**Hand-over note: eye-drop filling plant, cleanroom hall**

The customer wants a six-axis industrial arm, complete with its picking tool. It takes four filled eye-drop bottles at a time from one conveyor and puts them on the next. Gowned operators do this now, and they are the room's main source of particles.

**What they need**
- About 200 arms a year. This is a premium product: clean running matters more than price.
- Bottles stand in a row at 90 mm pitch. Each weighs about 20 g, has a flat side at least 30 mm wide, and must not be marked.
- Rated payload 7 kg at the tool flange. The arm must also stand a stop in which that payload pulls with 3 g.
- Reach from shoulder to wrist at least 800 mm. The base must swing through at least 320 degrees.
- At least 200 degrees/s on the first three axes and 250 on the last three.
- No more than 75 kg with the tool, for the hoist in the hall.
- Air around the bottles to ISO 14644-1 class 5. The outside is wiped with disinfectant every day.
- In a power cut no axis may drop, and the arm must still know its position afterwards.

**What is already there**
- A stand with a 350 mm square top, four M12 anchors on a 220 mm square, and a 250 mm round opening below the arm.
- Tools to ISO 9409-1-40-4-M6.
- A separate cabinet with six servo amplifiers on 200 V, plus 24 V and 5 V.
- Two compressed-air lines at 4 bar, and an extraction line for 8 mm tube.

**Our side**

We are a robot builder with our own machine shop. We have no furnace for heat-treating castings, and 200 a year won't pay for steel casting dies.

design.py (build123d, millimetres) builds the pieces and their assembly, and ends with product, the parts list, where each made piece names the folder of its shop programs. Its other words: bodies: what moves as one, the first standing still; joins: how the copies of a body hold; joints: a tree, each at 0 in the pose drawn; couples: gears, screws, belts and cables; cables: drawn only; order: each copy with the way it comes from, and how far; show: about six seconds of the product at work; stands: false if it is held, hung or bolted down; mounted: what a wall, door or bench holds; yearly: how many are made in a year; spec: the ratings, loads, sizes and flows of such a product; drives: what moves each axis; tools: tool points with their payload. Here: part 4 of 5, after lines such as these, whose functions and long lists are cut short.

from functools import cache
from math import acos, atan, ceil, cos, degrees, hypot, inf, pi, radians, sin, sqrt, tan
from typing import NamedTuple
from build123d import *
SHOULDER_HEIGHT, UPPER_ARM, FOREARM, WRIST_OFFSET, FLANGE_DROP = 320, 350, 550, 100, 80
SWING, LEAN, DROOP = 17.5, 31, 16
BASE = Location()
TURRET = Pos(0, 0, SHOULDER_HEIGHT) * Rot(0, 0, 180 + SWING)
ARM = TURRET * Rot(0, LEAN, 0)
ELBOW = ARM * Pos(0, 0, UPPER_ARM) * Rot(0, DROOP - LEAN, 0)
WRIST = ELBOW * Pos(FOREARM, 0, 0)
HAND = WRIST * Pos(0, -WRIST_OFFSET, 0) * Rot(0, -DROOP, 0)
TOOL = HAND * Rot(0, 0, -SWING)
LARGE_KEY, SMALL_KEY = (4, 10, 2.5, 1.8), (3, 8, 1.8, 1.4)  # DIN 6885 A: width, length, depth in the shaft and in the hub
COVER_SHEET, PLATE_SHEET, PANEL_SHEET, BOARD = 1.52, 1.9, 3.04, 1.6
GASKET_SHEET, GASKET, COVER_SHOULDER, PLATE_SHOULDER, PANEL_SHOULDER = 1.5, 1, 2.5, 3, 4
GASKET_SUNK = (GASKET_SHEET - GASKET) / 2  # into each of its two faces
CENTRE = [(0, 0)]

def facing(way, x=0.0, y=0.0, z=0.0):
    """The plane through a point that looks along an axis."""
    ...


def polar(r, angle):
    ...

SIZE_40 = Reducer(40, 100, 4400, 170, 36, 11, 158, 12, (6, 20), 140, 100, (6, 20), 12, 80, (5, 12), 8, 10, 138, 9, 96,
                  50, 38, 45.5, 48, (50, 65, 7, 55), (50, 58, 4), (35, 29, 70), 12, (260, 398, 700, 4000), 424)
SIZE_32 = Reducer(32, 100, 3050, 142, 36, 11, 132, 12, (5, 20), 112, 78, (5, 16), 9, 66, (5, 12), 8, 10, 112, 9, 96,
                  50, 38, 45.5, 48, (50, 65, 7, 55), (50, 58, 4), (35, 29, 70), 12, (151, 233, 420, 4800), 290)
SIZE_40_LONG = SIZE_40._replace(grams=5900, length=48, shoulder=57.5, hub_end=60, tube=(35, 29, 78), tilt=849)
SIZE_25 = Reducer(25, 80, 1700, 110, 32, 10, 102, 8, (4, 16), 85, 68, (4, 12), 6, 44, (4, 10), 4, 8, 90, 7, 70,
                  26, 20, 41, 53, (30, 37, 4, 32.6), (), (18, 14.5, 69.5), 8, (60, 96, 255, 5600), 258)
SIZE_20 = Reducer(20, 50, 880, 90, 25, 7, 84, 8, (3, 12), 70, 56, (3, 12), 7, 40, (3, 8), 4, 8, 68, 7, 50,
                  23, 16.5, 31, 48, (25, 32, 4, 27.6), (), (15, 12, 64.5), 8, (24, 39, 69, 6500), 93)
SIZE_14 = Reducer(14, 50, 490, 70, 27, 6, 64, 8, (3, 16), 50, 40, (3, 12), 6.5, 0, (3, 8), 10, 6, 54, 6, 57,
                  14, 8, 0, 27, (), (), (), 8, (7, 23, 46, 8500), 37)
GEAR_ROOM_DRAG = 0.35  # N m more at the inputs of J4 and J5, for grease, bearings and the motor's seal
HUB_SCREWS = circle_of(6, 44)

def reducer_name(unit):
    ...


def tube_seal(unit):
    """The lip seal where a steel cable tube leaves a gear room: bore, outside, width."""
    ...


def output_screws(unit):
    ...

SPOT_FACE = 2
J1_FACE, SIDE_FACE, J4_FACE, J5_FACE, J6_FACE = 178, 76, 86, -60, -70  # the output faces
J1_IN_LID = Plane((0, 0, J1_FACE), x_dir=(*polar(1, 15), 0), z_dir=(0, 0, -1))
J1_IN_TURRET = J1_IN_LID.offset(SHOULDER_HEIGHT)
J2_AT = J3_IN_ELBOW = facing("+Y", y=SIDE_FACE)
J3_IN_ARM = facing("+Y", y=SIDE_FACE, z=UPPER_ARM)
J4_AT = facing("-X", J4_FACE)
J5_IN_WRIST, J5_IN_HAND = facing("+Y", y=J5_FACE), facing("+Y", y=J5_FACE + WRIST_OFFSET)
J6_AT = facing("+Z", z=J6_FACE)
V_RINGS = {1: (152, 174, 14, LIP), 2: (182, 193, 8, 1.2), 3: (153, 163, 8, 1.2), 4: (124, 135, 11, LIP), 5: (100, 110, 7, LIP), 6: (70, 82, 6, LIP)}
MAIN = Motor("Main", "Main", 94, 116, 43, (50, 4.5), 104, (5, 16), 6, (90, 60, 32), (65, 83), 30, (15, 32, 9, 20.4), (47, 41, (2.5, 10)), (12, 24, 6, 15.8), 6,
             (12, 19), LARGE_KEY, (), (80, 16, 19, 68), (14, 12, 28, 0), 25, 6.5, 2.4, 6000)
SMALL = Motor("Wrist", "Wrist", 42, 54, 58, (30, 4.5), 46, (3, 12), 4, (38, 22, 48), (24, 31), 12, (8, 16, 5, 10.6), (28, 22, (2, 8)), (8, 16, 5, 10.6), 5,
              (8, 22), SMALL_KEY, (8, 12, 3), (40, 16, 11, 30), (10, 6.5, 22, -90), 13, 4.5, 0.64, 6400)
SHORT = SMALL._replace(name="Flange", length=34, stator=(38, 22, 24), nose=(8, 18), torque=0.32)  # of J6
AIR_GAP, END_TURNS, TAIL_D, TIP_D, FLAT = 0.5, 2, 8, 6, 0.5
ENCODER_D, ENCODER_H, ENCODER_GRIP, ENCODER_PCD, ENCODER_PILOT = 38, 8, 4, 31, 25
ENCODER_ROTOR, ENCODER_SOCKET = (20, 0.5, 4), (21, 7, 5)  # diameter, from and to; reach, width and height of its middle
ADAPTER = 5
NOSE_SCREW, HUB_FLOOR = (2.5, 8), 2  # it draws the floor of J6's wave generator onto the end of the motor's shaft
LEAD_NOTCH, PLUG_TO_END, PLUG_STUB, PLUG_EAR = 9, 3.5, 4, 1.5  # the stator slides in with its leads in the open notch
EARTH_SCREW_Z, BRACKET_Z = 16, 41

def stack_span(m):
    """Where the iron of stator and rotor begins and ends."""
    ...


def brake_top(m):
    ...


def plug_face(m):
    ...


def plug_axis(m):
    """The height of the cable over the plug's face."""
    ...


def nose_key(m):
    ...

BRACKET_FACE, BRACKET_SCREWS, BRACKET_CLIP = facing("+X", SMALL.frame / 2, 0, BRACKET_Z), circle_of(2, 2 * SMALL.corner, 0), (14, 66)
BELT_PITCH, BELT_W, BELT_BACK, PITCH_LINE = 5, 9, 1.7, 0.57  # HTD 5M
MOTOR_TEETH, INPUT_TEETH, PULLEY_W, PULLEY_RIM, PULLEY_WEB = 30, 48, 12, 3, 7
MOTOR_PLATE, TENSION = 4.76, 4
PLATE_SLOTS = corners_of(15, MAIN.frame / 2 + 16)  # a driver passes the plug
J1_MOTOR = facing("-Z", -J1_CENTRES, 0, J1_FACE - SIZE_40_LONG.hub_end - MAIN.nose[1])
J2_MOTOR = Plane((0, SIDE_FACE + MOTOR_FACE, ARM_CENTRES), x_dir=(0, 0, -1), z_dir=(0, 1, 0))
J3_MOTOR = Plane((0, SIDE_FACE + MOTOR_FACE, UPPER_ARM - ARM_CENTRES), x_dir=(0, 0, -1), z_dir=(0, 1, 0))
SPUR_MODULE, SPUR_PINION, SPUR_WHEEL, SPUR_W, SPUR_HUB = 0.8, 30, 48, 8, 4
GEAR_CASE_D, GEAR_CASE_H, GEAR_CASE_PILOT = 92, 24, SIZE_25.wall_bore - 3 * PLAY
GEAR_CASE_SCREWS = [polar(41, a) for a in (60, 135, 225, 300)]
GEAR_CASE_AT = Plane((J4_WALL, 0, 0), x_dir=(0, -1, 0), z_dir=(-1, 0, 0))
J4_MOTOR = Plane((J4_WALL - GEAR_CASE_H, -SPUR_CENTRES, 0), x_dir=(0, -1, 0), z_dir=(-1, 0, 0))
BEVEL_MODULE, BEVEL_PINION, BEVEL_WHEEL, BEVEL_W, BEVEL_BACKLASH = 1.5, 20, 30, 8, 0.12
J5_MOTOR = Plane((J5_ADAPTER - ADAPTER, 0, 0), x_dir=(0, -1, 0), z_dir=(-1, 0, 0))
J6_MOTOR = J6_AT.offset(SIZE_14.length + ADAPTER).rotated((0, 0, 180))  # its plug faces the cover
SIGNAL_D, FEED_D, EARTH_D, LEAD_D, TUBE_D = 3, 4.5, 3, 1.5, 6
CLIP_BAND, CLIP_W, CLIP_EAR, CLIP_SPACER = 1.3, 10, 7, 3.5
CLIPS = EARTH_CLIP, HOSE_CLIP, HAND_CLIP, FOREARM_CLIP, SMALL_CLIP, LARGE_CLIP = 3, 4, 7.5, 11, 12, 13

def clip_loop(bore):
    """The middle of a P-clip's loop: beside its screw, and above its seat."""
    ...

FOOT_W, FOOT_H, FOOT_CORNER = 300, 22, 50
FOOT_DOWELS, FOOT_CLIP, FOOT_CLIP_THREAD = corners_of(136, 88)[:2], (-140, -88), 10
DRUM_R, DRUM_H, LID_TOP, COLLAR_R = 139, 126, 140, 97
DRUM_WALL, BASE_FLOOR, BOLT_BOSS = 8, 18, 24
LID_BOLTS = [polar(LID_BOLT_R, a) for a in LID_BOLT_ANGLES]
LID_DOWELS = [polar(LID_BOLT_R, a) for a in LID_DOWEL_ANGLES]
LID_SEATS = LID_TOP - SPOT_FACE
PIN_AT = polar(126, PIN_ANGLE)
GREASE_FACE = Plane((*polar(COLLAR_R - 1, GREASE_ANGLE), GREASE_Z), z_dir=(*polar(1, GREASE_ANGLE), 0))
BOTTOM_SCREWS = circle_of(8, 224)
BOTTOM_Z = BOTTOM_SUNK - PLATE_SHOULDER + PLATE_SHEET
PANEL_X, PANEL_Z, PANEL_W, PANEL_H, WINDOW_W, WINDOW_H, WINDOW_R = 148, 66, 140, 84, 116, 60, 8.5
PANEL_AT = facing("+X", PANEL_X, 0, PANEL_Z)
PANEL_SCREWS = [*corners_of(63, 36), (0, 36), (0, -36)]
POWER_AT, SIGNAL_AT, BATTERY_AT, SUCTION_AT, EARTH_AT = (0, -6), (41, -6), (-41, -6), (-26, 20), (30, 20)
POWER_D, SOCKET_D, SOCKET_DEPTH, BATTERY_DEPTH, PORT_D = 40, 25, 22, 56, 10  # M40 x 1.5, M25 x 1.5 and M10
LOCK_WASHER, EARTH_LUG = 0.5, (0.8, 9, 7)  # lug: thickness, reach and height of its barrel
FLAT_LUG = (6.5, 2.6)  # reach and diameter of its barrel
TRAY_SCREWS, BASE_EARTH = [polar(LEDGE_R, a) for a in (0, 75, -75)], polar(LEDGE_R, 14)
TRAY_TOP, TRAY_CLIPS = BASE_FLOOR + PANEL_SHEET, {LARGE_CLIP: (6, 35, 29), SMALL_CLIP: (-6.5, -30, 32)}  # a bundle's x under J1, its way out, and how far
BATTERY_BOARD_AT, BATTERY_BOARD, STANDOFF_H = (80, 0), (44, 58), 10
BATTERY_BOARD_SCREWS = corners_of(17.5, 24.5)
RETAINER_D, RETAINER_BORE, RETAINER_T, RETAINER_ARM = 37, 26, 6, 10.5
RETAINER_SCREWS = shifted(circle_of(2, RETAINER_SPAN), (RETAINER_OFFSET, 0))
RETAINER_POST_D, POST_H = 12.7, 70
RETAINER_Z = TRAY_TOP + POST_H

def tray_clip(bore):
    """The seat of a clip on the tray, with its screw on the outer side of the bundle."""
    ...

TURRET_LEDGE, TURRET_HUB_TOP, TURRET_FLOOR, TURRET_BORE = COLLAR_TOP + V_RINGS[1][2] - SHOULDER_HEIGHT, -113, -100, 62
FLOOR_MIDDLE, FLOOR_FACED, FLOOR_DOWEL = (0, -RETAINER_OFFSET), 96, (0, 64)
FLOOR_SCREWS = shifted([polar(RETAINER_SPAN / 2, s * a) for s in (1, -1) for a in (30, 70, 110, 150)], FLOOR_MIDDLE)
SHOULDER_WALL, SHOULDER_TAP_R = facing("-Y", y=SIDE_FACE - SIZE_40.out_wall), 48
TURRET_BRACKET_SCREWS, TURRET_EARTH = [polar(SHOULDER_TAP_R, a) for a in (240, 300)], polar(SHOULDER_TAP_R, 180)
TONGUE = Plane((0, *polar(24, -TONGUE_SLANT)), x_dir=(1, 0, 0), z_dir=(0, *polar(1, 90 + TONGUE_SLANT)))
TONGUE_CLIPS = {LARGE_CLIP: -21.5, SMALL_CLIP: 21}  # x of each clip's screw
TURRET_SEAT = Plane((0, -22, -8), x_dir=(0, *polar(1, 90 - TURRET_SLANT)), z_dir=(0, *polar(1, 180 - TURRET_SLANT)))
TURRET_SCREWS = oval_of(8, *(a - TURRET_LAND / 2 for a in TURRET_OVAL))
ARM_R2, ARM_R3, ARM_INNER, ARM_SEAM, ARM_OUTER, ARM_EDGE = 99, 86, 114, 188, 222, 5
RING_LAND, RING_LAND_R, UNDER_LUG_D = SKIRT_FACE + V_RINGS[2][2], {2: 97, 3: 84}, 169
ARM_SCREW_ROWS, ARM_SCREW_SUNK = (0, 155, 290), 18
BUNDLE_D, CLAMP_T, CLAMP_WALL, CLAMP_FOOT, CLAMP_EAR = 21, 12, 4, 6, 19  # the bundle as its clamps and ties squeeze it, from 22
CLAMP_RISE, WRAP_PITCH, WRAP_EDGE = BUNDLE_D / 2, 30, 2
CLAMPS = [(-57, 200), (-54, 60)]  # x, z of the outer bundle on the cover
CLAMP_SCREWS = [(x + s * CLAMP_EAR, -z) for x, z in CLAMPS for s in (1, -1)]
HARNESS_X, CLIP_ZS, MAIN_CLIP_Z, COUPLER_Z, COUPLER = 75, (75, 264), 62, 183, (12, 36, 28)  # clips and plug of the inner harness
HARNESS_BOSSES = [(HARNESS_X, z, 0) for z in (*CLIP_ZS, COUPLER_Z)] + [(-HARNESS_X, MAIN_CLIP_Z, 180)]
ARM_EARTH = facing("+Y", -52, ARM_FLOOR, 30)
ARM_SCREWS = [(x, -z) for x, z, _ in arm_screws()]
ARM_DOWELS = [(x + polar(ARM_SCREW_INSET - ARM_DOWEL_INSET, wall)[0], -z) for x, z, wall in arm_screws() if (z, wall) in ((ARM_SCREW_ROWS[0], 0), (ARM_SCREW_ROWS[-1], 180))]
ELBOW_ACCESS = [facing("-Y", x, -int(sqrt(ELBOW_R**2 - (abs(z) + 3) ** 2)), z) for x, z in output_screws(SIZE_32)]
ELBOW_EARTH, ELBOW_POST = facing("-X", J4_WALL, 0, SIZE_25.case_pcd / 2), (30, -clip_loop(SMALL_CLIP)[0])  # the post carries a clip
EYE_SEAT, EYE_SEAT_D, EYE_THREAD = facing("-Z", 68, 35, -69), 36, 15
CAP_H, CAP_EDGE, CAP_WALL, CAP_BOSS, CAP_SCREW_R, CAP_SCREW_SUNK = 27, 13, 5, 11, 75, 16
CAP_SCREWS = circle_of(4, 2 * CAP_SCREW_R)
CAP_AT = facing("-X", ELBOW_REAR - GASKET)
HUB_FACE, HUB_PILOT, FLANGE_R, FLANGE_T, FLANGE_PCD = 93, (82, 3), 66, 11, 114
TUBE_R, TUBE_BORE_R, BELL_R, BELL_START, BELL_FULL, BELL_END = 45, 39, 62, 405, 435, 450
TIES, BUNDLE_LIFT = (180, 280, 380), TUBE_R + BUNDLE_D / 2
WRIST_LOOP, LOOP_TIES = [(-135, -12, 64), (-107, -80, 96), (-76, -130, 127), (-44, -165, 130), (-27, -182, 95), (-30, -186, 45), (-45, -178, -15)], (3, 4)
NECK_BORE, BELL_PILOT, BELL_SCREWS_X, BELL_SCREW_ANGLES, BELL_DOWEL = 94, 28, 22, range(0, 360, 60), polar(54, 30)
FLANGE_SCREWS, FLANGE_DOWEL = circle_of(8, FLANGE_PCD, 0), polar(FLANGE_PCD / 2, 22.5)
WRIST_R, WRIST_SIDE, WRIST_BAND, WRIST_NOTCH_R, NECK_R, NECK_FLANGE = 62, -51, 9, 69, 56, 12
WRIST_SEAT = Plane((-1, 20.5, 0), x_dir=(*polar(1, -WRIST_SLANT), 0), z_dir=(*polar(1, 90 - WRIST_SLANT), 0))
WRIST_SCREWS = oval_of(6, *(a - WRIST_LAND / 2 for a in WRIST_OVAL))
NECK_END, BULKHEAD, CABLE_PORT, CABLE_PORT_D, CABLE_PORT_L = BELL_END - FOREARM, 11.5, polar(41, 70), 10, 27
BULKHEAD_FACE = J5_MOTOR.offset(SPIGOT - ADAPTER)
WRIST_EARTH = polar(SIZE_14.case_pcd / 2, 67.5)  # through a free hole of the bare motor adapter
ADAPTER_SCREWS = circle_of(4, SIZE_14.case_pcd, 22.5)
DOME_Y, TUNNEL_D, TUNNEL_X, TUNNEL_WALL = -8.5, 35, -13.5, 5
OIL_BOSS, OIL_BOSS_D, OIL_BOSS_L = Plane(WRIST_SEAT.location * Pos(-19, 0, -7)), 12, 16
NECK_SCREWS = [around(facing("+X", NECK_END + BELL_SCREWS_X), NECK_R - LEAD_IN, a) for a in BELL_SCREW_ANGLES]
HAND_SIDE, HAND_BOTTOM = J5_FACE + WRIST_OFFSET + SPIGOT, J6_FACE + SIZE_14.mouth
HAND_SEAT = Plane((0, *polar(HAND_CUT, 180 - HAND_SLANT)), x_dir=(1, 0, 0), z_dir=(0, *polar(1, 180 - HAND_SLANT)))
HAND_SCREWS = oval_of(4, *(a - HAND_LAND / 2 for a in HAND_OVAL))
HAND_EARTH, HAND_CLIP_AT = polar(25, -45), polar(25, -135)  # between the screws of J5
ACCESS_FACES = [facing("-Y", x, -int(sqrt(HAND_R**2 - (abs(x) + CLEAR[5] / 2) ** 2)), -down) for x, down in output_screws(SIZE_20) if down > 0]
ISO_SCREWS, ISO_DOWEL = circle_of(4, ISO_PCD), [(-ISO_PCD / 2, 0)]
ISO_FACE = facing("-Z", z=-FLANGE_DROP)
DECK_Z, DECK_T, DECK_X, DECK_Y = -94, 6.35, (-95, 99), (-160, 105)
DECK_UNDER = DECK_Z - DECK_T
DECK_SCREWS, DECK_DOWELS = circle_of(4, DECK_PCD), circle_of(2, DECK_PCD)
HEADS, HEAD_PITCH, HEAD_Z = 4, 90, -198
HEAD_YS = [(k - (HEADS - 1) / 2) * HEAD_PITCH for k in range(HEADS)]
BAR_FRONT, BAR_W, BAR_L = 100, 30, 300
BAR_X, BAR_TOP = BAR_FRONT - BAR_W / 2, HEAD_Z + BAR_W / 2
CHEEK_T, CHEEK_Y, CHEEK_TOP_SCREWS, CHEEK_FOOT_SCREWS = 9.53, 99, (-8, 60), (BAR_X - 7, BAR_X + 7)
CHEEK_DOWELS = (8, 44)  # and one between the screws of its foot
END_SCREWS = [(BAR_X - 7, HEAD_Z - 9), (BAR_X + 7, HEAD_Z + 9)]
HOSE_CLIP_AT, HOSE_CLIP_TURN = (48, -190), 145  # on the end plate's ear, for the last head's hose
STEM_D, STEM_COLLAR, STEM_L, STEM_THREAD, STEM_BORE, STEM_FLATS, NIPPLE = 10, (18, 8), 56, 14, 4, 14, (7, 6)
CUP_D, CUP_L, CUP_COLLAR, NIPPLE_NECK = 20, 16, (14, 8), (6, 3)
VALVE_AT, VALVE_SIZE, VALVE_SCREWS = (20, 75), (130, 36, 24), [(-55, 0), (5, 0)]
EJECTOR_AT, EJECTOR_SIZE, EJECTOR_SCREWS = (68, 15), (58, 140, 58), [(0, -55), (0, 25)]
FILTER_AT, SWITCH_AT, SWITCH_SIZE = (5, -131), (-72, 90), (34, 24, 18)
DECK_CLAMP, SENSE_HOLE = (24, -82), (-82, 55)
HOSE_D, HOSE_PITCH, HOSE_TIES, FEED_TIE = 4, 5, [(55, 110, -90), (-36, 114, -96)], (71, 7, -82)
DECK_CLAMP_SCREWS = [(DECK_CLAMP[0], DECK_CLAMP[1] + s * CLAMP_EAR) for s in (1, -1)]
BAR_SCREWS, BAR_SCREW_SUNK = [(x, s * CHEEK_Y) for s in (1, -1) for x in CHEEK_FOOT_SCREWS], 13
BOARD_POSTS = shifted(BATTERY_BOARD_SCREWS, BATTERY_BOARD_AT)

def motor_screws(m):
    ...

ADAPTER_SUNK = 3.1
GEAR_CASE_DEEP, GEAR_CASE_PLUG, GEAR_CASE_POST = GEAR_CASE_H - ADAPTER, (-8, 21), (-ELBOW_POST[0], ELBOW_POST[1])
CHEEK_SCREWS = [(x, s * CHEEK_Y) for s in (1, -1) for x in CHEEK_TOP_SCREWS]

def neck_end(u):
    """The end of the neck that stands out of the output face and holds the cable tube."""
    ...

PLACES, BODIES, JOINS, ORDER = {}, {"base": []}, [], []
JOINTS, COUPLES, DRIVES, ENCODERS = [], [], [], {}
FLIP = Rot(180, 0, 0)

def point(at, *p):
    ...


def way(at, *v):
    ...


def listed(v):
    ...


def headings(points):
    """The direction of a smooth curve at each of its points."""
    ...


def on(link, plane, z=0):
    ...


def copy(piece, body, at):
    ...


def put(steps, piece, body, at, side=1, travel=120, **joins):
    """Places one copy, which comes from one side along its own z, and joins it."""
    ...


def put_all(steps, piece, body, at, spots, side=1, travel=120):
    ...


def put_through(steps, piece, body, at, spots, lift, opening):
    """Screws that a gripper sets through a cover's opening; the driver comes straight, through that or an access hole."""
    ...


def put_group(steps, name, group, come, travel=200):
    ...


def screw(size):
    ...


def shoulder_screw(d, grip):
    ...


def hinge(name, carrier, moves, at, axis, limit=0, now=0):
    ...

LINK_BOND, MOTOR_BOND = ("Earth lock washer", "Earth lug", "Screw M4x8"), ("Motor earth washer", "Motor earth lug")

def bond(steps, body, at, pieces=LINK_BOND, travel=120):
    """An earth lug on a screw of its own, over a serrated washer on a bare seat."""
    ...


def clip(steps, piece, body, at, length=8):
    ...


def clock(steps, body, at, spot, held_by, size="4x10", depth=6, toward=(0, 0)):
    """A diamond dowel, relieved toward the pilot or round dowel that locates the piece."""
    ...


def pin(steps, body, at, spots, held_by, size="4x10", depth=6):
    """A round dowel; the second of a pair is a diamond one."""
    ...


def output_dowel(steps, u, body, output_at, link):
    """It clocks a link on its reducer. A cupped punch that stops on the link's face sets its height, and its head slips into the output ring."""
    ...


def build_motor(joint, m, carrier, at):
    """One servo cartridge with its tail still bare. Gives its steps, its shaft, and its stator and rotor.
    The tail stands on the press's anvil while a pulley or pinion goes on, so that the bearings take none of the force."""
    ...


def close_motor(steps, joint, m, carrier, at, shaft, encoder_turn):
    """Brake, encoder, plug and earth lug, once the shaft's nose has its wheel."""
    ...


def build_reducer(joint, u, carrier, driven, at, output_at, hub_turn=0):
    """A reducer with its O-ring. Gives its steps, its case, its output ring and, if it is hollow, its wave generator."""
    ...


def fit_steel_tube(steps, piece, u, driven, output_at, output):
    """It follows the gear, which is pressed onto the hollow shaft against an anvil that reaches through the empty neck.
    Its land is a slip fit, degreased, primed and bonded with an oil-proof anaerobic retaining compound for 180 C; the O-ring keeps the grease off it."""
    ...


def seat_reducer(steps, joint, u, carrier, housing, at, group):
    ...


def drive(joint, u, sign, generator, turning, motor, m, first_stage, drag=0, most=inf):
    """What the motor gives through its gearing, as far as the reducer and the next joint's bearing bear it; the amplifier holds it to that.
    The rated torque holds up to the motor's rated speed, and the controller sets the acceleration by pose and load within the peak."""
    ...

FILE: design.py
def belt_axis(steps, joint, u, carrier, driven, housing, at, output_at, motor_at, sign, encoder_turn=90):
    """Reducer, cable tube, pulleys, belt and main motor of one of the first three axes."""
    group, case, output, generator = build_reducer(joint, u, carrier, driven, at, output_at)
    put(group, "Base cable tube" if carrier == "base" else "Main cable tube", driven, output_at * Pos(0, 0, neck_end(u)), -1, snap=output)
    seat_reducer(steps, joint, u, carrier, housing, at, group)
    hub = at * Pos(0, 0, u.hub_end)
    wheel = put(steps, "Reducer pulley", f"{joint} input", hub, travel=160)
    put_all(steps, "Screw M3x16", f"{joint} input", hub * Pos(0, 0, PULLEY_WEB), HUB_SCREWS, travel=160)
    span = hub.position - point(motor_at, 0, 0, -MAIN.nose[1])
    belt = put(steps, "Base belt" if carrier == "base" else "Arm belt", carrier, Plane(point(hub, 0, 0, (PULLEY_W - BELT_W) / 2), x_dir=span, z_dir=way(at)).location, travel=160)
    motor, shaft, pair = build_motor(joint, MAIN, carrier, motor_at)
    plate = motor_at * Pos(0, 0, -MOTOR_PLATE)
    put(motor, "Motor plate", carrier, plate, -1)
    put_all(motor, "Countersunk screw M5x12", carrier, plate * FLIP, motor_screws(MAIN))
    pinion = put(motor, "Motor pulley", f"{joint} rotor", motor_at * Pos(0, 0, -MAIN.nose[1]), -1, press=shaft)
    put(motor, "Set screw M3x12", f"{joint} rotor", on(motor_at, nose_key(MAIN), LARGE_KEY[0] + 12))
    close_motor(motor, joint, MAIN, carrier, motor_at, shaft, encoder_turn)
    put_group(steps, f"{joint} motor", motor, way(motor_at))
    put_all(steps, "Washer M5", carrier, motor_at, PLATE_SLOTS, travel=160)
    put_all(steps, "Screw M5x16", carrier, motor_at * Pos(0, 0, 1), PLATE_SLOTS, travel=160)
    drive(joint, u, sign, generator, case if joint == "J2" else output, pair, MAIN, INPUT_TEETH / MOTOR_TEETH)
    COUPLES.append({"follows": f"{joint} rotor", "drive": f"{joint} input", "between": [pinion, wheel], "belt": belt})


def close(name, body, seat, spots, d):
    put(ORDER, f"{name} gasket", body, seat * Pos(0, 0, -GASKET_SUNK), travel=60)
    put(ORDER, f"{name} cover", body, seat * Pos(0, 0, COVER_SHOULDER - COVER_SHEET), travel=60)
    put_all(ORDER, shoulder_screw(d, COVER_SHOULDER), body, seat * Pos(0, 0, COVER_SHOULDER), spots, travel=60)


# J3 is counted from the upper arm, and ends before the forearm meets the turret; with J2 it sweeps 540 degrees against the floor
hinge("J1", "base", "turret", TURRET, way(TURRET), 180, SWING)
hinge("J2", "turret", "upper arm", ARM, way(ARM, 0, 1, 0), 115, LEAN)
hinge("J3", "upper arm", "elbow", ELBOW, way(ELBOW, 0, 1, 0), 155, 90 + DROOP - LEAN)
hinge("J4", "elbow", "forearm", ELBOW, way(ELBOW, 1, 0, 0), 190)
hinge("J5", "forearm", "wrist", HAND, way(HAND, 0, 1, 0), 150, 90 - DROOP)
hinge("J6", "wrist", "tool", HAND, way(HAND), 360, -SWING)

# Base, with the tray for the harness
base = put(ORDER, "Base", "base", BASE)
pin(ORDER, "base", Pos(0, 0, DRUM_H), LID_DOWELS, base, "6x12", 7)
base_earth = bond(ORDER, "base", Pos(*BASE_EARTH, BASE_FLOOR) * Rot(0, 0, 180))
group, ledge = [], Pos(0, 0, BASE_FLOOR)
tray = put(group, "Harness tray", "base", ledge)
JOINS.extend([name, tray, "press"] for name in put_all(group, "Standoff", "base", ledge, BOARD_POSTS, -1))
board_at = ledge * Pos(*BATTERY_BOARD_AT, STANDOFF_H)
put(group, "Battery board", "base", board_at)
put_all(group, "Screw M3x8", "base", board_at * Pos(0, 0, BOARD), BATTERY_BOARD_SCREWS)
for bore in TRAY_CLIPS:
    clip(group, f"P-clip {bore}", "base", tray_clip(bore))
put_all(group, "Retainer post", "base", Pos(0, 0, TRAY_TOP), RETAINER_SCREWS)
put_all(group, "Button screw M4x10", "base", ledge * FLIP, RETAINER_SCREWS)
put(group, "Cable retainer", "base", Pos(0, 0, RETAINER_Z))
put_all(group, "Screw M4x12", "base", Pos(0, 0, RETAINER_Z + RETAINER_T), RETAINER_SCREWS)
put_group(ORDER, "tray", group, way(BASE))
put_all(ORDER, "Screw M4x12", "base", Pos(0, 0, TRAY_TOP), TRAY_SCREWS)

# Lid with J1. The stand has an opening under the bottom hatch, through which the belt is tensioned and the motor comes out
group = []
lid = put(group, "Base lid", "base", BASE)
belt_axis(group, "J1", SIZE_40_LONG, "base", "turret", lid, on(BASE, J1_IN_LID), on(TURRET, J1_IN_TURRET), on(BASE, J1_MOTOR), -1, 0)
put_group(ORDER, "lid", group, way(BASE))
put_all(ORDER, "Washer M10", "base", Pos(0, 0, LID_SEATS), LID_BOLTS)
put_all(ORDER, "Screw M10x35", "base", Pos(0, 0, LID_SEATS + 2), LID_BOLTS)
put(ORDER, "Sealing washer", "base", on(BASE, GREASE_FACE))
put(ORDER, "Grease plug", "base", on(BASE, GREASE_FACE, 1))
put(ORDER, "Reference pin", "base", Pos(*PIN_AT, LID_SEATS))

# Turret
group, turret_floor = [], TURRET * Pos(0, 0, TURRET_FLOOR)
hub = put(group, "Turret hub", "turret", TURRET)
output_dowel(group, SIZE_40_LONG, "turret", on(TURRET, J1_IN_TURRET), hub)
clock(group, "turret", TURRET * Pos(0, 0, TURRET_HUB_TOP), FLOOR_DOWEL, hub, "6x12", 7)
put(group, "V-ring J1", "turret", TURRET * Pos(0, 0, TURRET_LEDGE) * FLIP, press=hub)
put_group(ORDER, "turret hub", group, way(TURRET))
put_all(ORDER, screw(SIZE_40.out_screw), "turret", on(TURRET, J1_IN_TURRET, -SIZE_40.out_wall) * FLIP, output_screws(SIZE_40))
group = []
turret = put(group, "Turret", "turret", TURRET)
output_dowel(group, SIZE_40, "turret", on(TURRET, J2_AT), turret)
put_group(ORDER, "turret", group, way(TURRET))
put_all(ORDER, "Screw M8x25", "turret", turret_floor, FLOOR_SCREWS, travel=250)
retainer_at = turret_floor * Rot(0, 0, -90)
put(ORDER, "Cable retainer", "turret", retainer_at, travel=250)
put_all(ORDER, "Screw M4x12", "turret", retainer_at * Pos(0, 0, RETAINER_T), RETAINER_SCREWS, travel=250)

# Upper arm with J2 and J3
group = []
arm = put(group, "Upper arm", "upper arm", ARM)
pin(group, "upper arm", on(ARM, facing("+Y", y=ARM_SEAM)), ARM_DOWELS, arm)
belt_axis(group, "J2", SIZE_40, "upper arm", "turret", arm, on(ARM, J2_AT), on(TURRET, J2_AT), on(ARM, J2_MOTOR), -1)
belt_axis(group, "J3", SIZE_32, "upper arm", "elbow", arm, on(ARM, J3_IN_ARM), on(ELBOW, J3_IN_ELBOW), on(ARM, J3_MOTOR), 1)
put(group, "V-ring J2", "upper arm", on(ARM, facing("-Y", y=RING_LAND)), press=arm)
put(group, "V-ring J3", "upper arm", on(ARM, facing("-Y", y=RING_LAND, z=UPPER_ARM)), press=arm)
arm_earth = bond(group, "upper arm", on(ARM, ARM_EARTH))
put_group(ORDER, "upper arm", group, way(ARM, 0, 1, 0))
put_all(ORDER, screw(SIZE_40.out_screw), "turret", on(TURRET, J2_AT, -SIZE_40.out_wall) * FLIP, output_screws(SIZE_40), travel=180)
turret_earth = bond(ORDER, "turret", on(TURRET, SHOULDER_WALL) * Pos(*TURRET_EARTH) * Rot(0, 0, 180), travel=180)
put(ORDER, "Turret bracket", "turret", TURRET, way(TURRET, 0, -1, 0), 180)
put_all(ORDER, "Screw M4x12", "turret", on(TURRET, SHOULDER_WALL, PANEL_SHEET), TURRET_BRACKET_SCREWS, travel=180)

# Elbow with J4
group = []
elbow = put(group, "Elbow", "elbow", ELBOW)
output_dowel(group, SIZE_32, "elbow", on(ELBOW, J3_IN_ELBOW), elbow)
put_group(ORDER, "elbow", group, way(ELBOW, 0, -1, 0))
put_through(ORDER, screw(SIZE_32.out_screw), "elbow", on(ELBOW, J3_IN_ELBOW, -SIZE_32.out_wall) * FLIP, output_screws(SIZE_32), 30, on(ELBOW, CAP_AT))
for face in (*ELBOW_ACCESS, EYE_SEAT):
    put(ORDER, "Blanking plug", "elbow", on(ELBOW, face), travel=30)
elbow_earth = bond(ORDER, "elbow", on(ELBOW, ELBOW_EARTH), travel=160)
at, half_pitch = on(ELBOW, J4_AT), 180 / SPUR_WHEEL
group, _, output, generator = build_reducer("J4", SIZE_25, "elbow", "forearm", at, at, half_pitch)
wheel = put(group, "Roll gear", "J4 input", at * Pos(0, 0, SIZE_25.shoulder) * Rot(0, 0, half_pitch), press=generator)
fit_steel_tube(group, "Roll cable tube", SIZE_25, "forearm", at, output)
seat_reducer(ORDER, "J4", SIZE_25, "elbow", elbow, at, group)
at, gear_case, sealed = on(ELBOW, J4_MOTOR), on(ELBOW, GEAR_CASE_AT), []
group, shaft, pair = build_motor("J4", SMALL, "elbow", at)
pinion = put(group, "Roll pinion", "J4 rotor", at * Pos(0, 0, -SMALL.nose[1]), -1, press=shaft)
close_motor(group, "J4", SMALL, "elbow", at, shaft, -90)
case = put(sealed, "Gear case", "elbow", gear_case)
put(sealed, f"Shaft seal {SIZE_25.tube[0]}", "elbow", gear_case * Pos(0, 0, GEAR_CASE_DEEP + tube_seal(SIZE_25)[2]) * FLIP, press=case)
put_group(group, "gear case", sealed, -way(at))
put_all(group, "Screw M3x10", "elbow", at * Pos(0, 0, -ADAPTER) * FLIP, motor_screws(SMALL))
put_group(ORDER, "J4 motor", group, way(at))
put_all(ORDER, "Screw M4x30", "elbow", on(ELBOW, GEAR_CASE_AT, GEAR_CASE_H), GEAR_CASE_SCREWS, travel=160)
put(ORDER, "Filler plug", "elbow", gear_case * Pos(*GEAR_CASE_PLUG, GEAR_CASE_H))
post = gear_case * Pos(*GEAR_CASE_POST, GEAR_CASE_H)
put(ORDER, "Set screw M4x16", "elbow", post * Pos(0, 0, 8))
put(ORDER, "Retainer post", "elbow", post)
drive("J4", SIZE_25, -1, generator, output, pair, SMALL, SPUR_WHEEL / SPUR_PINION, GEAR_ROOM_DRAG, SIZE_20.tilt)
COUPLES.append({"follows": "J4 rotor", "drive": "J4 input", "ratio": -SPUR_WHEEL / SPUR_PINION, "between": [pinion, wheel]})

# Forearm
forward = way(ELBOW, 1, 0, 0)
group = []
hub = put(group, "Forearm hub", "forearm", ELBOW)
output_dowel(group, SIZE_25, "forearm", on(ELBOW, J4_AT), hub)
clock(group, "forearm", on(ELBOW, facing("+X", HUB_FACE)), FLANGE_DOWEL, hub)
put(group, "V-ring J4", "forearm", on(ELBOW, facing("-X", HUB_FACE)), press=hub)
put_group(ORDER, "hub", group, forward)
put_all(ORDER, screw(SIZE_25.out_screw), "forearm", on(ELBOW, facing("+X", J4_FACE + SIZE_25.out_wall)), output_screws(SIZE_25))
group = []
forearm = put(group, "Forearm", "forearm", ELBOW)
clock(group, "forearm", on(ELBOW, facing("+X", BELL_END)), BELL_DOWEL, forearm)
put_group(ORDER, "forearm", group, forward)
for spot in FLANGE_SCREWS:
    name = copy("Screw M5x20", "forearm", on(ELBOW, facing("+X", HUB_FACE + FLANGE_T, *spot)))
    ORDER.append({"put": [name], "path": [listed(forward * 60), listed(way(ELBOW, 0, *spot))]})

# Wrist housing with J5. Its leads and those of J6 are plugged and clipped on the bench, and go back through the forearm as it is fitted
wrist = []
housing = put(wrist, "Wrist housing", "forearm", WRIST)
put(wrist, f"Shaft seal {SIZE_20.tube[0]}", "forearm", on(WRIST, facing("-Y", y=DOME_Y + tube_seal(SIZE_20)[2])), press=housing)
at = on(WRIST, J5_IN_WRIST)
group, _, output, generator = build_reducer("J5", SIZE_20, "forearm", "wrist", at, on(HAND, J5_IN_HAND))
wheel = put(group, "Bevel wheel", "J5 input", on(WRIST, facing("-Y")), -1, press=generator)
fit_steel_tube(group, "Wrist cable tube", SIZE_20, "wrist", on(HAND, J5_IN_HAND), output)
seat_reducer(wrist, "J5", SIZE_20, "forearm", housing, at, group)
put(wrist, "V-ring J5", "forearm", on(WRIST, facing("-Y", y=WRIST_SIDE)), press=housing)

put(wrist, "Grommet", "forearm", on(WRIST, BULKHEAD_FACE) * Pos(*CABLE_PORT), press=housing)
at = on(WRIST, J5_MOTOR)
group, shaft, pair = build_motor("J5", SMALL, "forearm", at)
put(group, "Motor adapter", "forearm", at * Pos(0, 0, -ADAPTER), -1)
put_all(group, "Screw M3x8", "forearm", at * Pos(0, 0, ADAPTER_SUNK - ADAPTER) * FLIP, motor_screws(SMALL))
pinion = put(group, "Bevel pinion", "J5 rotor", at * Pos(0, 0, J5_MOTOR.origin.X), -1, press=shaft)
close_motor(group, "J5", SMALL, "forearm", at, shaft, 180)
put(group, "Harness bracket", "forearm", on(at, BRACKET_FACE))
put_all(group, "Button screw M3x8", "forearm", on(at, BRACKET_FACE, PANEL_SHEET), BRACKET_SCREWS)
put_group(wrist, "J5 motor", group, way(at))
put_all(wrist, "Screw M3x12", "forearm", at, ADAPTER_SCREWS)
wrist_earth = bond(wrist, "forearm", at * Pos(*WRIST_EARTH) * Rot(0, 0, 180), (*MOTOR_BOND, "Screw M3x12"))
forearm_clip = clip(wrist, f"P-clip {FOREARM_CLIP}", "forearm", on(at, BRACKET_FACE) * Pos(*BRACKET_CLIP) * FLIP)
put(wrist, "Filler plug", "forearm", on(WRIST, OIL_BOSS))
drive("J5", SIZE_20, 1, generator, output, pair, SMALL, BEVEL_WHEEL / BEVEL_PINION, GEAR_ROOM_DRAG)
COUPLES.append({"follows": "J5 rotor", "drive": "J5 input", "ratio": BEVEL_WHEEL / BEVEL_PINION, "between": [pinion, wheel]})
put_group(ORDER, "wrist", wrist, forward)
for face in NECK_SCREWS:
    put(ORDER, "Countersunk screw M5x16", "forearm", on(WRIST, face), travel=40)

# Wrist body with J6
group = []
body = put(group, "Wrist body", "wrist", HAND)
output_dowel(group, SIZE_20, "wrist", on(HAND, J5_IN_HAND), body)
put_group(ORDER, "wrist body", group, way(HAND, 0, -1, 0))
put_through(ORDER, screw(SIZE_20.out_screw), "wrist", on(HAND, J5_IN_HAND, -SIZE_20.out_wall) * FLIP, output_screws(SIZE_20), 20, on(HAND, HAND_SEAT))
for face in ACCESS_FACES:
    put(ORDER, "Access plug", "wrist", on(HAND, face), travel=30)
wall = on(HAND, J5_IN_HAND, -SIZE_20.out_wall)
hand_earth = bond(ORDER, "wrist", wall * Pos(*HAND_EARTH) * FLIP * Rot(0, 0, 45))
put(ORDER, "Clip spacer", "wrist", wall * Pos(*HAND_CLIP_AT) * FLIP)
hand_clip = wall * Pos(*HAND_CLIP_AT, -CLIP_SPACER) * FLIP * Rot(0, 0, 250)
for piece, z in ((f"P-clip {HAND_CLIP}", 0), ("Screw M4x12", 2 * CLIP_BAND)):
    put_through(ORDER, piece, "wrist", hand_clip * Pos(0, 0, z), CENTRE, 20, on(HAND, HAND_SEAT))
at = on(HAND, J6_MOTOR)
group, shaft, pair = build_motor("J6", SHORT, "wrist", at)
put(group, "Motor adapter", "wrist", at * Pos(0, 0, -ADAPTER), -1)
put_all(group, "Screw M3x8", "wrist", at * Pos(0, 0, ADAPTER_SUNK - ADAPTER) * FLIP, motor_screws(SHORT))
generator = put(group, f"{reducer_name(SIZE_14)} wave generator", "J6 rotor", on(HAND, J6_AT) * Rot(0, 0, 180), -1)
put(group, screw(NOSE_SCREW), "J6 rotor", at * Pos(0, 0, -SHORT.nose[1] - HUB_FLOOR) * FLIP)
close_motor(group, "J6", SHORT, "wrist", at, shaft, 0)
put_group(ORDER, "J6 motor", group, -way(at))
group, _, output = build_reducer("J6", SIZE_14, "wrist", "tool", on(HAND, J6_AT), on(TOOL, J6_AT))
seat_reducer(ORDER, "J6", SIZE_14, "wrist", body, on(HAND, J6_AT), group)
drive("J6", SIZE_14, 1, generator, output, pair, SHORT, 1)
group = []
flange = put(group, "Tool flange", "tool", TOOL)
output_dowel(group, SIZE_14, "tool", on(TOOL, J6_AT), flange)
clock(group, "tool", on(TOOL, ISO_FACE), ISO_DOWEL[0], flange, "6x12")
put(group, "V-ring J6", "tool", TOOL * Pos(0, 0, HAND_BOTTOM - V_RINGS[6][2]), press=flange)
put_group(ORDER, "flange", group, -way(TOOL), 60)
put_all(ORDER, screw(SIZE_14.out_screw), "tool", on(TOOL, J6_AT, -SIZE_14.out_wall) * FLIP, output_screws(SIZE_14))

# The harness is threaded and clipped, then the covers go on
turret_clips = {bore: on(TURRET, TONGUE) * Pos(x, 0) * Rot(0, 0, 180 * (x > 0)) for bore, x in TONGUE_CLIPS.items()}
clip(ORDER, f"P-clip {SMALL_CLIP}", "turret", turret_clips[SMALL_CLIP])
put(ORDER, f"P-clip {LARGE_CLIP}", "turret", turret_clips[LARGE_CLIP])
earth_clip = clip(ORDER, f"P-clip {EARTH_CLIP}", "turret", turret_clips[LARGE_CLIP] * Pos(0, 0, 2 * CLIP_BAND) * Rot(0, 0, 180), 12)
for piece, (x, z, wall) in zip((f"P-clip {SMALL_CLIP}", f"P-clip {SMALL_CLIP}", "Harness connector", f"P-clip {LARGE_CLIP}"), HARNESS_BOSSES):
    clip(ORDER, piece, "upper arm", on(ARM, facing("+Y", x, ARM_SEAM, z)) * Rot(0, 0, 180 - wall))
clip(ORDER, f"P-clip {SMALL_CLIP}", "elbow", post * Pos(0, 0, POST_H) * Rot(0, 0, 90))
floor = Pos(0, 0, BOTTOM_Z - PLATE_SHEET)
put(ORDER, "Bottom gasket", "base", Pos(0, 0, BOTTOM_Z - GASKET_SUNK), -1)
put(ORDER, "Bottom cover", "base", floor, -1)
put_all(ORDER, shoulder_screw(4, PLATE_SHOULDER), "base", floor * FLIP, BOTTOM_SCREWS)

panel, panel_back = [], on(BASE, PANEL_AT, PANEL_SHOULDER - PANEL_SHEET)
panel_front = panel_back * Pos(0, 0, PANEL_SHEET)
put(ORDER, "Panel gasket", "base", on(BASE, PANEL_AT, -GASKET_SUNK))
put(panel, "Connector panel", "base", panel_back)
for piece, spot in (("Power socket", POWER_AT), ("Signal socket", SIGNAL_AT), ("Battery holder", BATTERY_AT), ("Suction port", SUCTION_AT)):
    put(panel, piece, "base", panel_front * Pos(*spot))
    put(panel, {SUCTION_AT: "Port nut", POWER_AT: "Power ring nut"}.get(spot, "Ring nut"), "base", panel_back * Pos(*spot) * FLIP)
put(panel, "Button screw M4x10", "base", panel_front * Pos(*EARTH_AT))
earth = panel_back * Pos(*EARTH_AT) * FLIP
for piece, z in (("Earth lock washer", 0), ("Earth lug", LOCK_WASHER), ("Earth nut", LOCK_WASHER + EARTH_LUG[0])):
    put(panel, piece, "base", earth * Pos(0, 0, z))
put_group(ORDER, "panel", panel, way(panel_back))
put_all(ORDER, shoulder_screw(4, PANEL_SHOULDER), "base", panel_front, PANEL_SCREWS)

close("Turret", "turret", on(TURRET, TURRET_SEAT), TURRET_SCREWS, 4)
put(ORDER, "Arm cover", "upper arm", ARM, way(ARM, 0, 1, 0))
put_all(ORDER, "Screw M5x25", "upper arm", on(ARM, facing("+Y", y=ARM_OUTER - ARM_SCREW_SUNK)), ARM_SCREWS)
put(ORDER, "Elbow gasket", "elbow", on(ELBOW, CAP_AT, -GASKET - GASKET_SUNK))
put(ORDER, "Elbow cap", "elbow", on(ELBOW, CAP_AT))
put_all(ORDER, shoulder_screw(4, CAP_H - CAP_SCREW_SUNK + GASKET), "elbow", on(ELBOW, CAP_AT, CAP_H - CAP_SCREW_SUNK), CAP_SCREWS)
put(ORDER, "Inlet filter", "elbow", on(ELBOW, CAP_AT, CAP_H - SPOT_FACE))
close("Wrist", "forearm", on(WRIST, WRIST_SEAT), WRIST_SCREWS, 3)
close("Body", "wrist", on(HAND, HAND_SEAT), HAND_SCREWS, 3)

# Tool
group = []
adapter = put(group, "Tool adapter", "tool", TOOL)
pin(group, "tool", on(TOOL, facing("-Z", z=DECK_Z)), DECK_DOWELS, adapter)
put_group(ORDER, "adapter", group, -way(TOOL))
put_all(ORDER, "Screw M6x16", "tool", on(TOOL, facing("-Z", z=DECK_Z + 6.5)), ISO_SCREWS)
tool, deck_top, deck_under = [], TOOL * Pos(0, 0, DECK_Z), TOOL * Pos(0, 0, DECK_UNDER)
deck = put(tool, "Tool deck", "tool", deck_under)
put(tool, "Grommet", "tool", deck_top * Pos(*SENSE_HOLE), press=deck)
put(tool, "Valve block", "tool", deck_top * Pos(*VALVE_AT))
put_all(tool, "Screw M4x12", "tool", deck_under * Pos(*VALVE_AT) * FLIP, VALVE_SCREWS)
put(tool, "Vacuum switch", "tool", deck_top * Pos(*SWITCH_AT))
put(tool, "Screw M4x12", "tool", deck_under * Pos(*SWITCH_AT) * FLIP)
put(tool, "Ejector block", "tool", deck_under * Pos(*EJECTOR_AT) * FLIP)
put_all(tool, "Screw M4x12", "tool", deck_top * Pos(*EJECTOR_AT), EJECTOR_SCREWS)
for y in (CHEEK_Y, -CHEEK_Y):
    group = []
    cheek = put(group, "Tool cheek", "tool", on(TOOL, facing("-Y", y=y + CHEEK_T / 2)))
    pin(group, "tool", deck_under, [(x, y) for x in CHEEK_DOWELS], cheek)
    pin(group, "tool", on(TOOL, facing("-Z", BAR_X, y, BAR_TOP)), CENTRE, cheek)
    put_group(tool, "left cheek" if y > 0 else "right cheek", group, -way(TOOL))
put_all(tool, "Screw M4x16", "tool", deck_top, CHEEK_SCREWS)
put(tool, "Exhaust filter", "tool", on(TOOL, facing("+Y", FILTER_AT[0], CHEEK_Y + CHEEK_T / 2, FILTER_AT[1])))
put(tool, "Head bar", "tool", TOOL, -1)
put_all(tool, "Screw M4x25", "tool", on(TOOL, facing("-Z", z=BAR_TOP - BAR_W + BAR_SCREW_SUNK)), BAR_SCREWS)
put(tool, "End plate", "tool", on(TOOL, facing("-Y", y=BAR_L / 2 + PANEL_SHEET)), -1)
put_all(tool, "Button screw M4x10", "tool", on(TOOL, facing("+Y", y=BAR_L / 2 + PANEL_SHEET)), [(x, -z) for x, z in END_SCREWS])
hose_clip = clip(tool, f"P-clip {HOSE_CLIP}", "tool", on(TOOL, facing("+Y", HOSE_CLIP_AT[0], BAR_L / 2 + PANEL_SHEET, HOSE_CLIP_AT[1])) * Rot(0, 0, HOSE_CLIP_TURN))
put(tool, "Front plate", "tool", on(TOOL, facing("+X", BAR_FRONT)))
heads, head_spots = on(TOOL, facing("+X", BAR_FRONT + PLATE_SHEET, 0, HEAD_Z)), [(y, 0) for y in HEAD_YS]
stems = put_all(tool, "Suction stem", "tool", heads, head_spots)
cups = put_all(tool, "Suction cup", "tool", heads * Pos(0, 0, STEM_L), head_spots)
JOINS.extend([cup, stem, "press"] for cup, stem in zip(cups, stems))
put_all(tool, "Push-in fitting", "tool", on(TOOL, facing("-X", BAR_FRONT - BAR_W, 0, HEAD_Z)), head_spots)
put_group(ORDER, "tool", tool, -way(TOOL), 100)
put_all(ORDER, "Screw M5x16", "tool", deck_under * FLIP, DECK_SCREWS)

# Holders of the outer bundle
for x, z in CLAMPS:
    put(ORDER, "Bundle clamp", "upper arm", ARM * Pos(x, ARM_OUTER, z - CLAMP_T / 2), way(ARM, 0, 1, 0))
put_all(ORDER, "Screw M4x12", "upper arm", on(ARM, facing("+Y", y=ARM_OUTER + CLAMP_FOOT)), CLAMP_SCREWS)
put(ORDER, "Bundle clamp", "tool", on(TOOL, facing("+X", DECK_CLAMP[0] - CLAMP_T / 2, DECK_CLAMP[1], DECK_Z)), way(TOOL), 60)
put_all(ORDER, "Screw M4x12", "tool", deck_top * Pos(0, 0, CLAMP_FOOT), DECK_CLAMP_SCREWS, travel=60)
foot_clip = clip(ORDER, f"P-clip {LARGE_CLIP}", "base", Pos(*FOOT_CLIP, FOOT_H) * Rot(0, 0, 180))
for spot in HOSE_TIES:
    ORDER.append({"put": [copy("Hose tie", "tool", on(TOOL, facing("+X", *spot)))], "in_place": "tied"})
ORDER.append({"put": [copy("Feed tie", "tool", on(TOOL, facing("+Y", *FEED_TIE)) * Rot(0, 0, -90))], "in_place": "tied"})
for k in LOOP_TIES:
    across = Plane(WRIST_LOOP[k], z_dir=headings([Vector(p) for p in WRIST_LOOP])[k])
    ORDER.append({"put": [copy("Bundle tie", "forearm", on(WRIST, across))], "in_place": "tied"})
for x in TIES:
    name = copy("Cable tie", "forearm", on(ELBOW, facing("+X", x)))
    ORDER.append({"put": [name], "in_place": "tied"})
    JOINS.append([name, forearm, "tie"])

# The work, which only the vacuum holds: 12 N a cup against 0.8 N at 3 g
put_all(ORDER, "Bottle", "tool", heads * Pos(0, 0, STEM_L + CUP_L), head_spots)

# ================================================================ cables
# Supply, from the cabinet through the two sockets of the base panel; the breakers and fuses are the cabinet's:
#   Motor power: six amplifiers on 200 V. J1 to J3 take 4.4 A (13 A peak) on 0.75 mm2, J4 and J5 1.6 A (4.8 A peak) and J6 0.9 A (2.8 A peak) on 0.34 mm2.
#     Each motor has its own cable from the power socket: U, V, W, earth and the brake pair.
#     Those of J4 to J6 and their encoder leads part at the connector in the upper arm, so that the belts pass over them.
#   Earth: each motor cable has a core of 1 mm2, 0.05 ohm to J6. A lead joins the plug's earth pin to a lug on the motor's housing,
#     and a second to a lug on the upper arm, elbow, wrist housing or wrist body. Panel, base and turret have leads from the socket.
#   Brakes: 24 V from six relay outputs with diodes, 0.6 A for a main brake and 0.25 A for a wrist brake, by a lead from each motor plug.
#     A main brake holds 400 N m at its joint. A stop from full speed puts 370 N m through J2 and 200 through J3, under their reducers' peak torques.
#   Encoders: 5 V, 0.5 A, from the signal socket through the fuse of the battery board. Each has its own screened lead and its own
#     4 Mbit/s pair to its amplifier, which reads it every 62.5 us. On a separate core the 3.6 V lithium cell keeps the turn counters
#     running at any speed: 25 uA each, so 3.4 V reach them behind the cell's diode and resistor, and a cell lasts nearly two years.
#   Heat: a thermistor in each winding is read by the encoder. The controller slows a hot axis, or stops it and then sets the brake.
#   Stop: the buttons, door switch and enabling switch are those of the cabinet and the guard; two channels cut motor power and the brake supply.
#   Tool: 24 V, 0.3 A and two air lines at 4 bar from the filling line, by the outer bundle.
#     The cable reaches the vacuum switch and goes on to the valves. One valve drives the ejectors and the other blows the bottles off.
#     Each ejector draws on one cup; the switch senses their vacuum, and they blow out through the filter in the cheek.
LINKS = {"base": BASE, "turret": TURRET, "upper arm": ARM, "elbow": ELBOW, "forearm": WRIST, "wrist": HAND, "tool": TOOL}
BEND = 3.1  # radius, in diameters
CABLES = []


def run(body, *points, at=None):
    """Corners of a cable, in the frame of its body or in another."""
    return [(body, point(at or LINKS[body], *p)) for p in points]


def cable(d, finish, *runs):
    """A cable along straights, with each corner rounded: to the radius that it names, or to the least."""
    corners, through = [c for r in runs for c in r], []
    for k, (body, p, *radius) in enumerate(corners):
        before = (p - corners[k - 1][1] if k else corners[1][1] - p).normalized()
        after = (corners[k + 1][1] - p).normalized() if k + 1 < len(corners) else before
        back = max([BEND * d, *radius]) * tan(radians(before.get_angle(after)) / 2)
        ends = [(p - before * max(back, 2), before), (p + after * max(back, 2), after)] if back > 0.7 else [(p, (before + after).normalized())]
        through += [[body, listed(q), listed(v)] for q, v in ends]
    CABLES.append({"d": d, "finish": finish, "through": through})


def lane(route, aside, radius):
    """One cable of a bundle. It starts this far aside of the route, and its bends are concentric with the route's."""
    corners = [(route[0][0], route[0][1] + aside)]
    for (_, a), (body, p), (_, b) in zip(route, route[1:], route[2:]):
        before, after = (p - a).normalized(), (b - p).normalized()
        mitre, inward = (before + after).normalized(), after - before * after.dot(before)
        corner = body, p + aside - before * (aside.dot(mitre) / before.dot(mitre))
        corners.append((*corner, radius - aside.dot(inward.normalized())) if inward.length > 0.001 else corner)
        aside -= mitre * (2 * aside.dot(mitre))
    return [*corners, (route[-1][0], route[-1][1] + aside)]


def bundle(route, up, m, count):
    """The lanes of motor cables that lie packed round a route, the first toward up, and of each one's encoder lead, in a gusset between them."""
    along, r = Axis((0, 0, 0), route[1][1] - route[0][1]), m.cable / 2 / sin(pi / count)
    gusset = r * cos(pi / count) + sqrt(SIGNAL_D * (2 * m.cable + SIGNAL_D)) / 2
    spoke = lambda reach, angle: lane(route, up.rotate(along, angle) * reach, BEND * m.cable + r)
    return [(spoke(r, angle), spoke(gusset, angle - 90 * (count - 1))) for angle in range(0, 360, 360 // count)]


def onward(corners, length):
    """A lane that runs straight on beyond its end."""
    (_, a, *_), (body, b) = corners[-2:]
    return [*corners[:-1], (body, b + (b - a).normalized() * length)]


def hose(d, finish, *runs):
    """A hose that hangs in a smooth curve through its points."""
    spots = [c for r in runs for c in r]
    through = [[body, listed(p), listed(v)] for (body, p), v in zip(spots, headings([p for _, p in spots]))]
    CABLES.append({"d": d, "finish": finish, "through": through})
    return through


def wrap_edge(through):
    """The edge of the spiral wrap, wound round a length of the bundle that one body carries."""
    body, stops = through[0][0], [(Vector(p), Vector(v)) for _, p, v in through]
    middle = Wire([Spline(p, q, tangents=(u, v), tangent_scalars=(1, 1)) for (p, u), (q, v) in zip(stops, stops[1:])])
    count, out, edge = round(4 * middle.length / WRAP_PITCH), Vector(1, 0, 0), []
    for k in range(1, count):
        p, along = middle @ (k / count), middle % (k / count)
        out = along.cross(out).normalized()
        edge.append([body, listed(p + out * (BUNDLE_D - WRAP_EDGE / 2) / 2), listed((along * WRAP_PITCH + along.cross(out) * pi * BUNDLE_D).normalized())])
    CABLES.append({"d": WRAP_EDGE, "finish": "grey plastic", "through": edge})


# The harness. Each cable is of loose, fine-stranded ETFE cores in a braided sleeve, so that a joint's twist only bends them
# It is held on both sides of every joint, and no twist reaches a plug. Its contacts are set in the plugs after threading.
M1, M2, M3, M4, M5, M6 = on(BASE, J1_MOTOR), on(ARM, J2_MOTOR), on(ARM, J3_MOTOR), on(ELBOW, J4_MOTOR), on(WRIST, J5_MOTOR), on(HAND, J6_MOTOR)
POWER, SIGNAL, EARTH = "orange rubber", "green rubber", "yellow rubber"
SOCKET_X, SOCKET_Z = PANEL_X + PANEL_SHOULDER - SOCKET_DEPTH, PANEL_Z + POWER_AT[1]
BOARD_Z, BOARD_EDGE = BASE_FLOOR + STANDOFF_H + BOARD + 2, BATTERY_BOARD[0] / 2 - 1
TUBE_END = SIDE_FACE + neck_end(SIZE_40) + SIZE_40.tube[2]
SLACK = [(-250, -26), (-300, 26), (-350, -26), (-400, 26), (-435, 0)]  # x, z in the forearm: for J4, and to draw the wrist off


def through_clip(body, at, bore, *alongs, aside=0):
    reach, high = clip_loop(bore)
    return run(body, *[(reach + aside, along, high) for along in alongs], at=at)


def arm_clip(bore, side):
    """A bundle's x and y in the clips of the upper arm."""
    reach, high = clip_loop(bore)
    return side * (HARNESS_X - reach), ARM_SEAM + high


def to_tray(bore, side, top, bend):
    """From the upper arm through J2, a clip in the turret and J1 to a clip on the tray."""
    (x, y), a, (reach, high) = arm_clip(bore, side), -TRAY_CLIPS[bore][0], clip_loop(bore)
    held = TONGUE.from_local_coords((TONGUE_CLIPS[bore] - side * reach, 0, high))
    return [*run("upper arm", (x, y, top), (x, y, bend), (a, y, 0), (a, TUBE_END, 0)), *run("turret", (a, SIDE_FACE - 20, 0), (held.X, 2 * held.Y, 0), (held.X, 0, 2 * held.Z), (a, 0, TURRET_FLOOR)),
            *run("base", (-a, 0, RETAINER_Z + RETAINER_T), (-a, 0, TRAY_TOP + clip_loop(bore)[1])), *through_clip("base", tray_clip(bore), bore, -side * CLIP_W)]


def from_socket(y, z, length=40):
    return run("base", (SOCKET_X, y, SOCKET_Z + z), (SOCKET_X - length, y, SOCKET_Z + z))


def from_board(y):
    return run("base", *[(BATTERY_BOARD_AT[0] - BOARD_EDGE - out, y, BOARD_Z) for out in (0, 9)])


def to_plug(body, m, at, out):
    return run(body, *[(*polar(m.plug[0] / 2 + PLUG_STUB + more, m.plug[3]), plug_axis(m)) for more in (out, 0)], at=on(at, plug_face(m)))

def to_encoder(body, joint, out):
    return run(body, *[(ENCODER_SOCKET[0] + more, 0, ENCODER_SOCKET[2]) for more in (out, 0)], at=ENCODERS[joint])


def to_lug(body, at, out):
    return run(body, *[(-EARTH_LUG[1], 0, LOCK_WASHER + EARTH_LUG[2] + more) for more in (out, 0)], at=at)


def from_earth_pin(body, m, at):
    return run(body, *[(2.5, m.plug[0] / 2 + more, 5) for more in (0, 6)], at=on(at, plug_face(m)))


# J1
cable(MAIN.cable, POWER, from_socket(-6, 11), run("base", (20, -26, SOCKET_Z + 11), (-10, -26, SOCKET_Z + 11)), to_plug("base", MAIN, M1, 32))
cable(SIGNAL_D, SIGNAL, from_board(3), run("base", (12, -14, 42), (-18, -14, 42)), to_encoder("base", "J1", 15))
# J2 and J3
lanes = bundle(to_tray(LARGE_CLIP, -1, MAIN_CLIP_Z + 12, MAIN_CLIP_Z - 18), way(ARM, 1, 0, 0), MAIN, 2)
for (power, signal), joint, at, further, (*socket, late), (header, later) in zip(lanes, ("J2", "J3"), (M2, M3), (0, 105), ((12, -3, 10), (5, 0, 3)), ((9, 0), (15, 5))):
    cable(MAIN.cable, POWER, from_socket(*socket), onward(onward(power, late)[::-1], further), to_plug("upper arm", MAIN, at, 7))
    cable(SIGNAL_D, SIGNAL, from_board(header), onward(onward(signal, later)[::-1], further / 2), to_encoder("upper arm", joint, 25))
# J4 to J6, up to the connector
lanes = bundle(to_tray(SMALL_CLIP, 1, COUPLER_Z - COUPLER[1] / 2, CLIP_ZS[0] - 16), way(ARM, -1, 0, 0), SMALL, 3)
for (power, signal), (*socket, late), (header, later) in zip(lanes, ((-7, 2, 0), (-12, 2, 5), (-2, -6, 15)), ((-15, 10), (-9, 5), (-3, 0))):
    cable(SMALL.cable, POWER, from_socket(*socket), onward(power, late)[::-1])
    cable(SIGNAL_D, SIGNAL, from_board(header), onward(signal, later)[::-1])
# and on from it
x, y = arm_clip(SMALL_CLIP, 1)
turn_x = J4_MOTOR.origin.X - POST_H - clip_loop(SMALL_CLIP)[1]
in_forearm = [*through_clip("forearm", forearm_clip, FOREARM_CLIP, 9, -30, aside=-0.9), *run("forearm", *[(along, 0, wave) for along, wave in SLACK]), *run("elbow", (0, 0, 0), (turn_x, 0, 0))]
in_elbow = [*run("elbow", (turn_x, 17, 0), (turn_x, 53, 0), (0, 53, 0), (0, SIDE_FACE, 0)), *run("upper arm", (0, y, UPPER_ARM), (x, y, CLIP_ZS[1] + 16), (x, y, COUPLER_Z + COUPLER[1] / 2))]
(j4_power, j4_signal), (j5_power, j6_signal), (j6_power, j5_signal) = bundle(in_forearm + in_elbow, way(WRIST), SMALL, 3)
cable(SMALL.cable, POWER, j4_power[len(in_forearm):][::-1], run("elbow", (-68, -9, 24)), to_plug("elbow", SMALL, M4, 29))
cable(SIGNAL_D, SIGNAL, j4_signal[len(in_forearm):][::-1], run("elbow", (-58, -8, -33)), to_encoder("elbow", "J4", 12))
cable(SMALL.cable, POWER, j5_power[::-1], to_plug("forearm", SMALL, M5, 15))
cable(SIGNAL_D, SIGNAL, j5_signal[::-1], run("forearm", (-152, -5, 31), (-149, 14, 31), (-145, 32, 14)), to_encoder("forearm", "J5", 11))
port = BULKHEAD_FACE.from_local_coords(CABLE_PORT)
in_wrist = [*through_clip("wrist", hand_clip, HAND_CLIP, -20), *run("wrist", (0, HAND_SIDE - 17.5, 0), (0, HAND_SIDE + 2, 0)),
            *run("forearm", (0, 13, 0), (-3, 13, 29), (-20, port.Y, port.Z), (-63, port.Y, port.Z), (-86, -16, 27.5))]
for d, finish, start, aside, end in ((SMALL.cable, POWER, j6_power, SIGNAL_D / 2, [*run("wrist", (-29, -24, 15.5)), *to_plug("wrist", SHORT, M6, 14)]),
                                     (SIGNAL_D, SIGNAL, run("forearm", (-110, -19.5, 27)) + j6_signal, -SMALL.cable / 2, to_encoder("wrist", "J6", 16))):
    cable(d, finish, start[::-1], lane(in_wrist, way(hand_clip, aside, 0, 0), BEND * SMALL.cable + SIGNAL_D / 2)[::-1], end)

# From each plug to its winding, brake and earth lug, and from the thermistor to the encoder
for body, m, at in (("base", MAIN, M1), ("upper arm", MAIN, M2), ("upper arm", MAIN, M3), ("elbow", SMALL, M4), ("forearm", SMALL, M5), ("wrist", SHORT, M6)):
    side, y, z, end_turns = -m.plug[0] / 2, m.frame / 2 + 5, m.length - PLUG_TO_END, stack_span(m)[1] + END_TURNS / 2
    for k, finish in enumerate(("white rubber", POWER, POWER, POWER)):
        cable(LEAD_D, finish, run(body, *[((k - 1.5) * LEAD_D, across, end_turns) for across in (m.frame / 2, m.coil[1] / 2)], at=at))
    for finish, x, start, end, d in (("red rubber", side - 6, z + 3, brake_top(m) - 4, m.brake[0]), ("white rubber", side - 8, z + 1, brake_top(m) + 3, ENCODER_D)):
        cable(LEAD_D, finish, run(body, (side, y, start), (x, y, start), (x, y, end), (x, sqrt(d**2 / 4 - x**2), end), at=at))
    y = m.frame / 2 + LOCK_WASHER + FLAT_LUG[1] / 2
    cable(LEAD_D, EARTH, run(body, (-1, y, z + side), (-1, y, EARTH_SCREW_Z), (FLAT_LUG[0] - m.corner, y, EARTH_SCREW_Z), at=at))

# Earth leads of the panel and the links
cable(EARTH_D, EARTH, from_socket(9, 11, 14), to_lug("base", earth, 25))
cable(EARTH_D, EARTH, from_socket(8, -12, 12), to_lug("base", base_earth, 20))
cable(EARTH_D, EARTH, from_socket(2, 7), run("base", (30, 9, SOCKET_Z + 7), (0, 9, SOCKET_Z + 7), (0, 9, RETAINER_Z + RETAINER_T)), run("turret", (0, -9, TURRET_FLOOR), (0, -9, TURRET_FLOOR + 25)),
      through_clip("turret", earth_clip, EARTH_CLIP, 2 * CLIP_W, -CLIP_W), to_lug("turret", turret_earth, 10))
cable(LEAD_D, EARTH, from_earth_pin("upper arm", MAIN, M2), to_lug("upper arm", arm_earth, 15))
cable(LEAD_D, EARTH, from_earth_pin("elbow", SMALL, M4), to_lug("elbow", elbow_earth, 26))
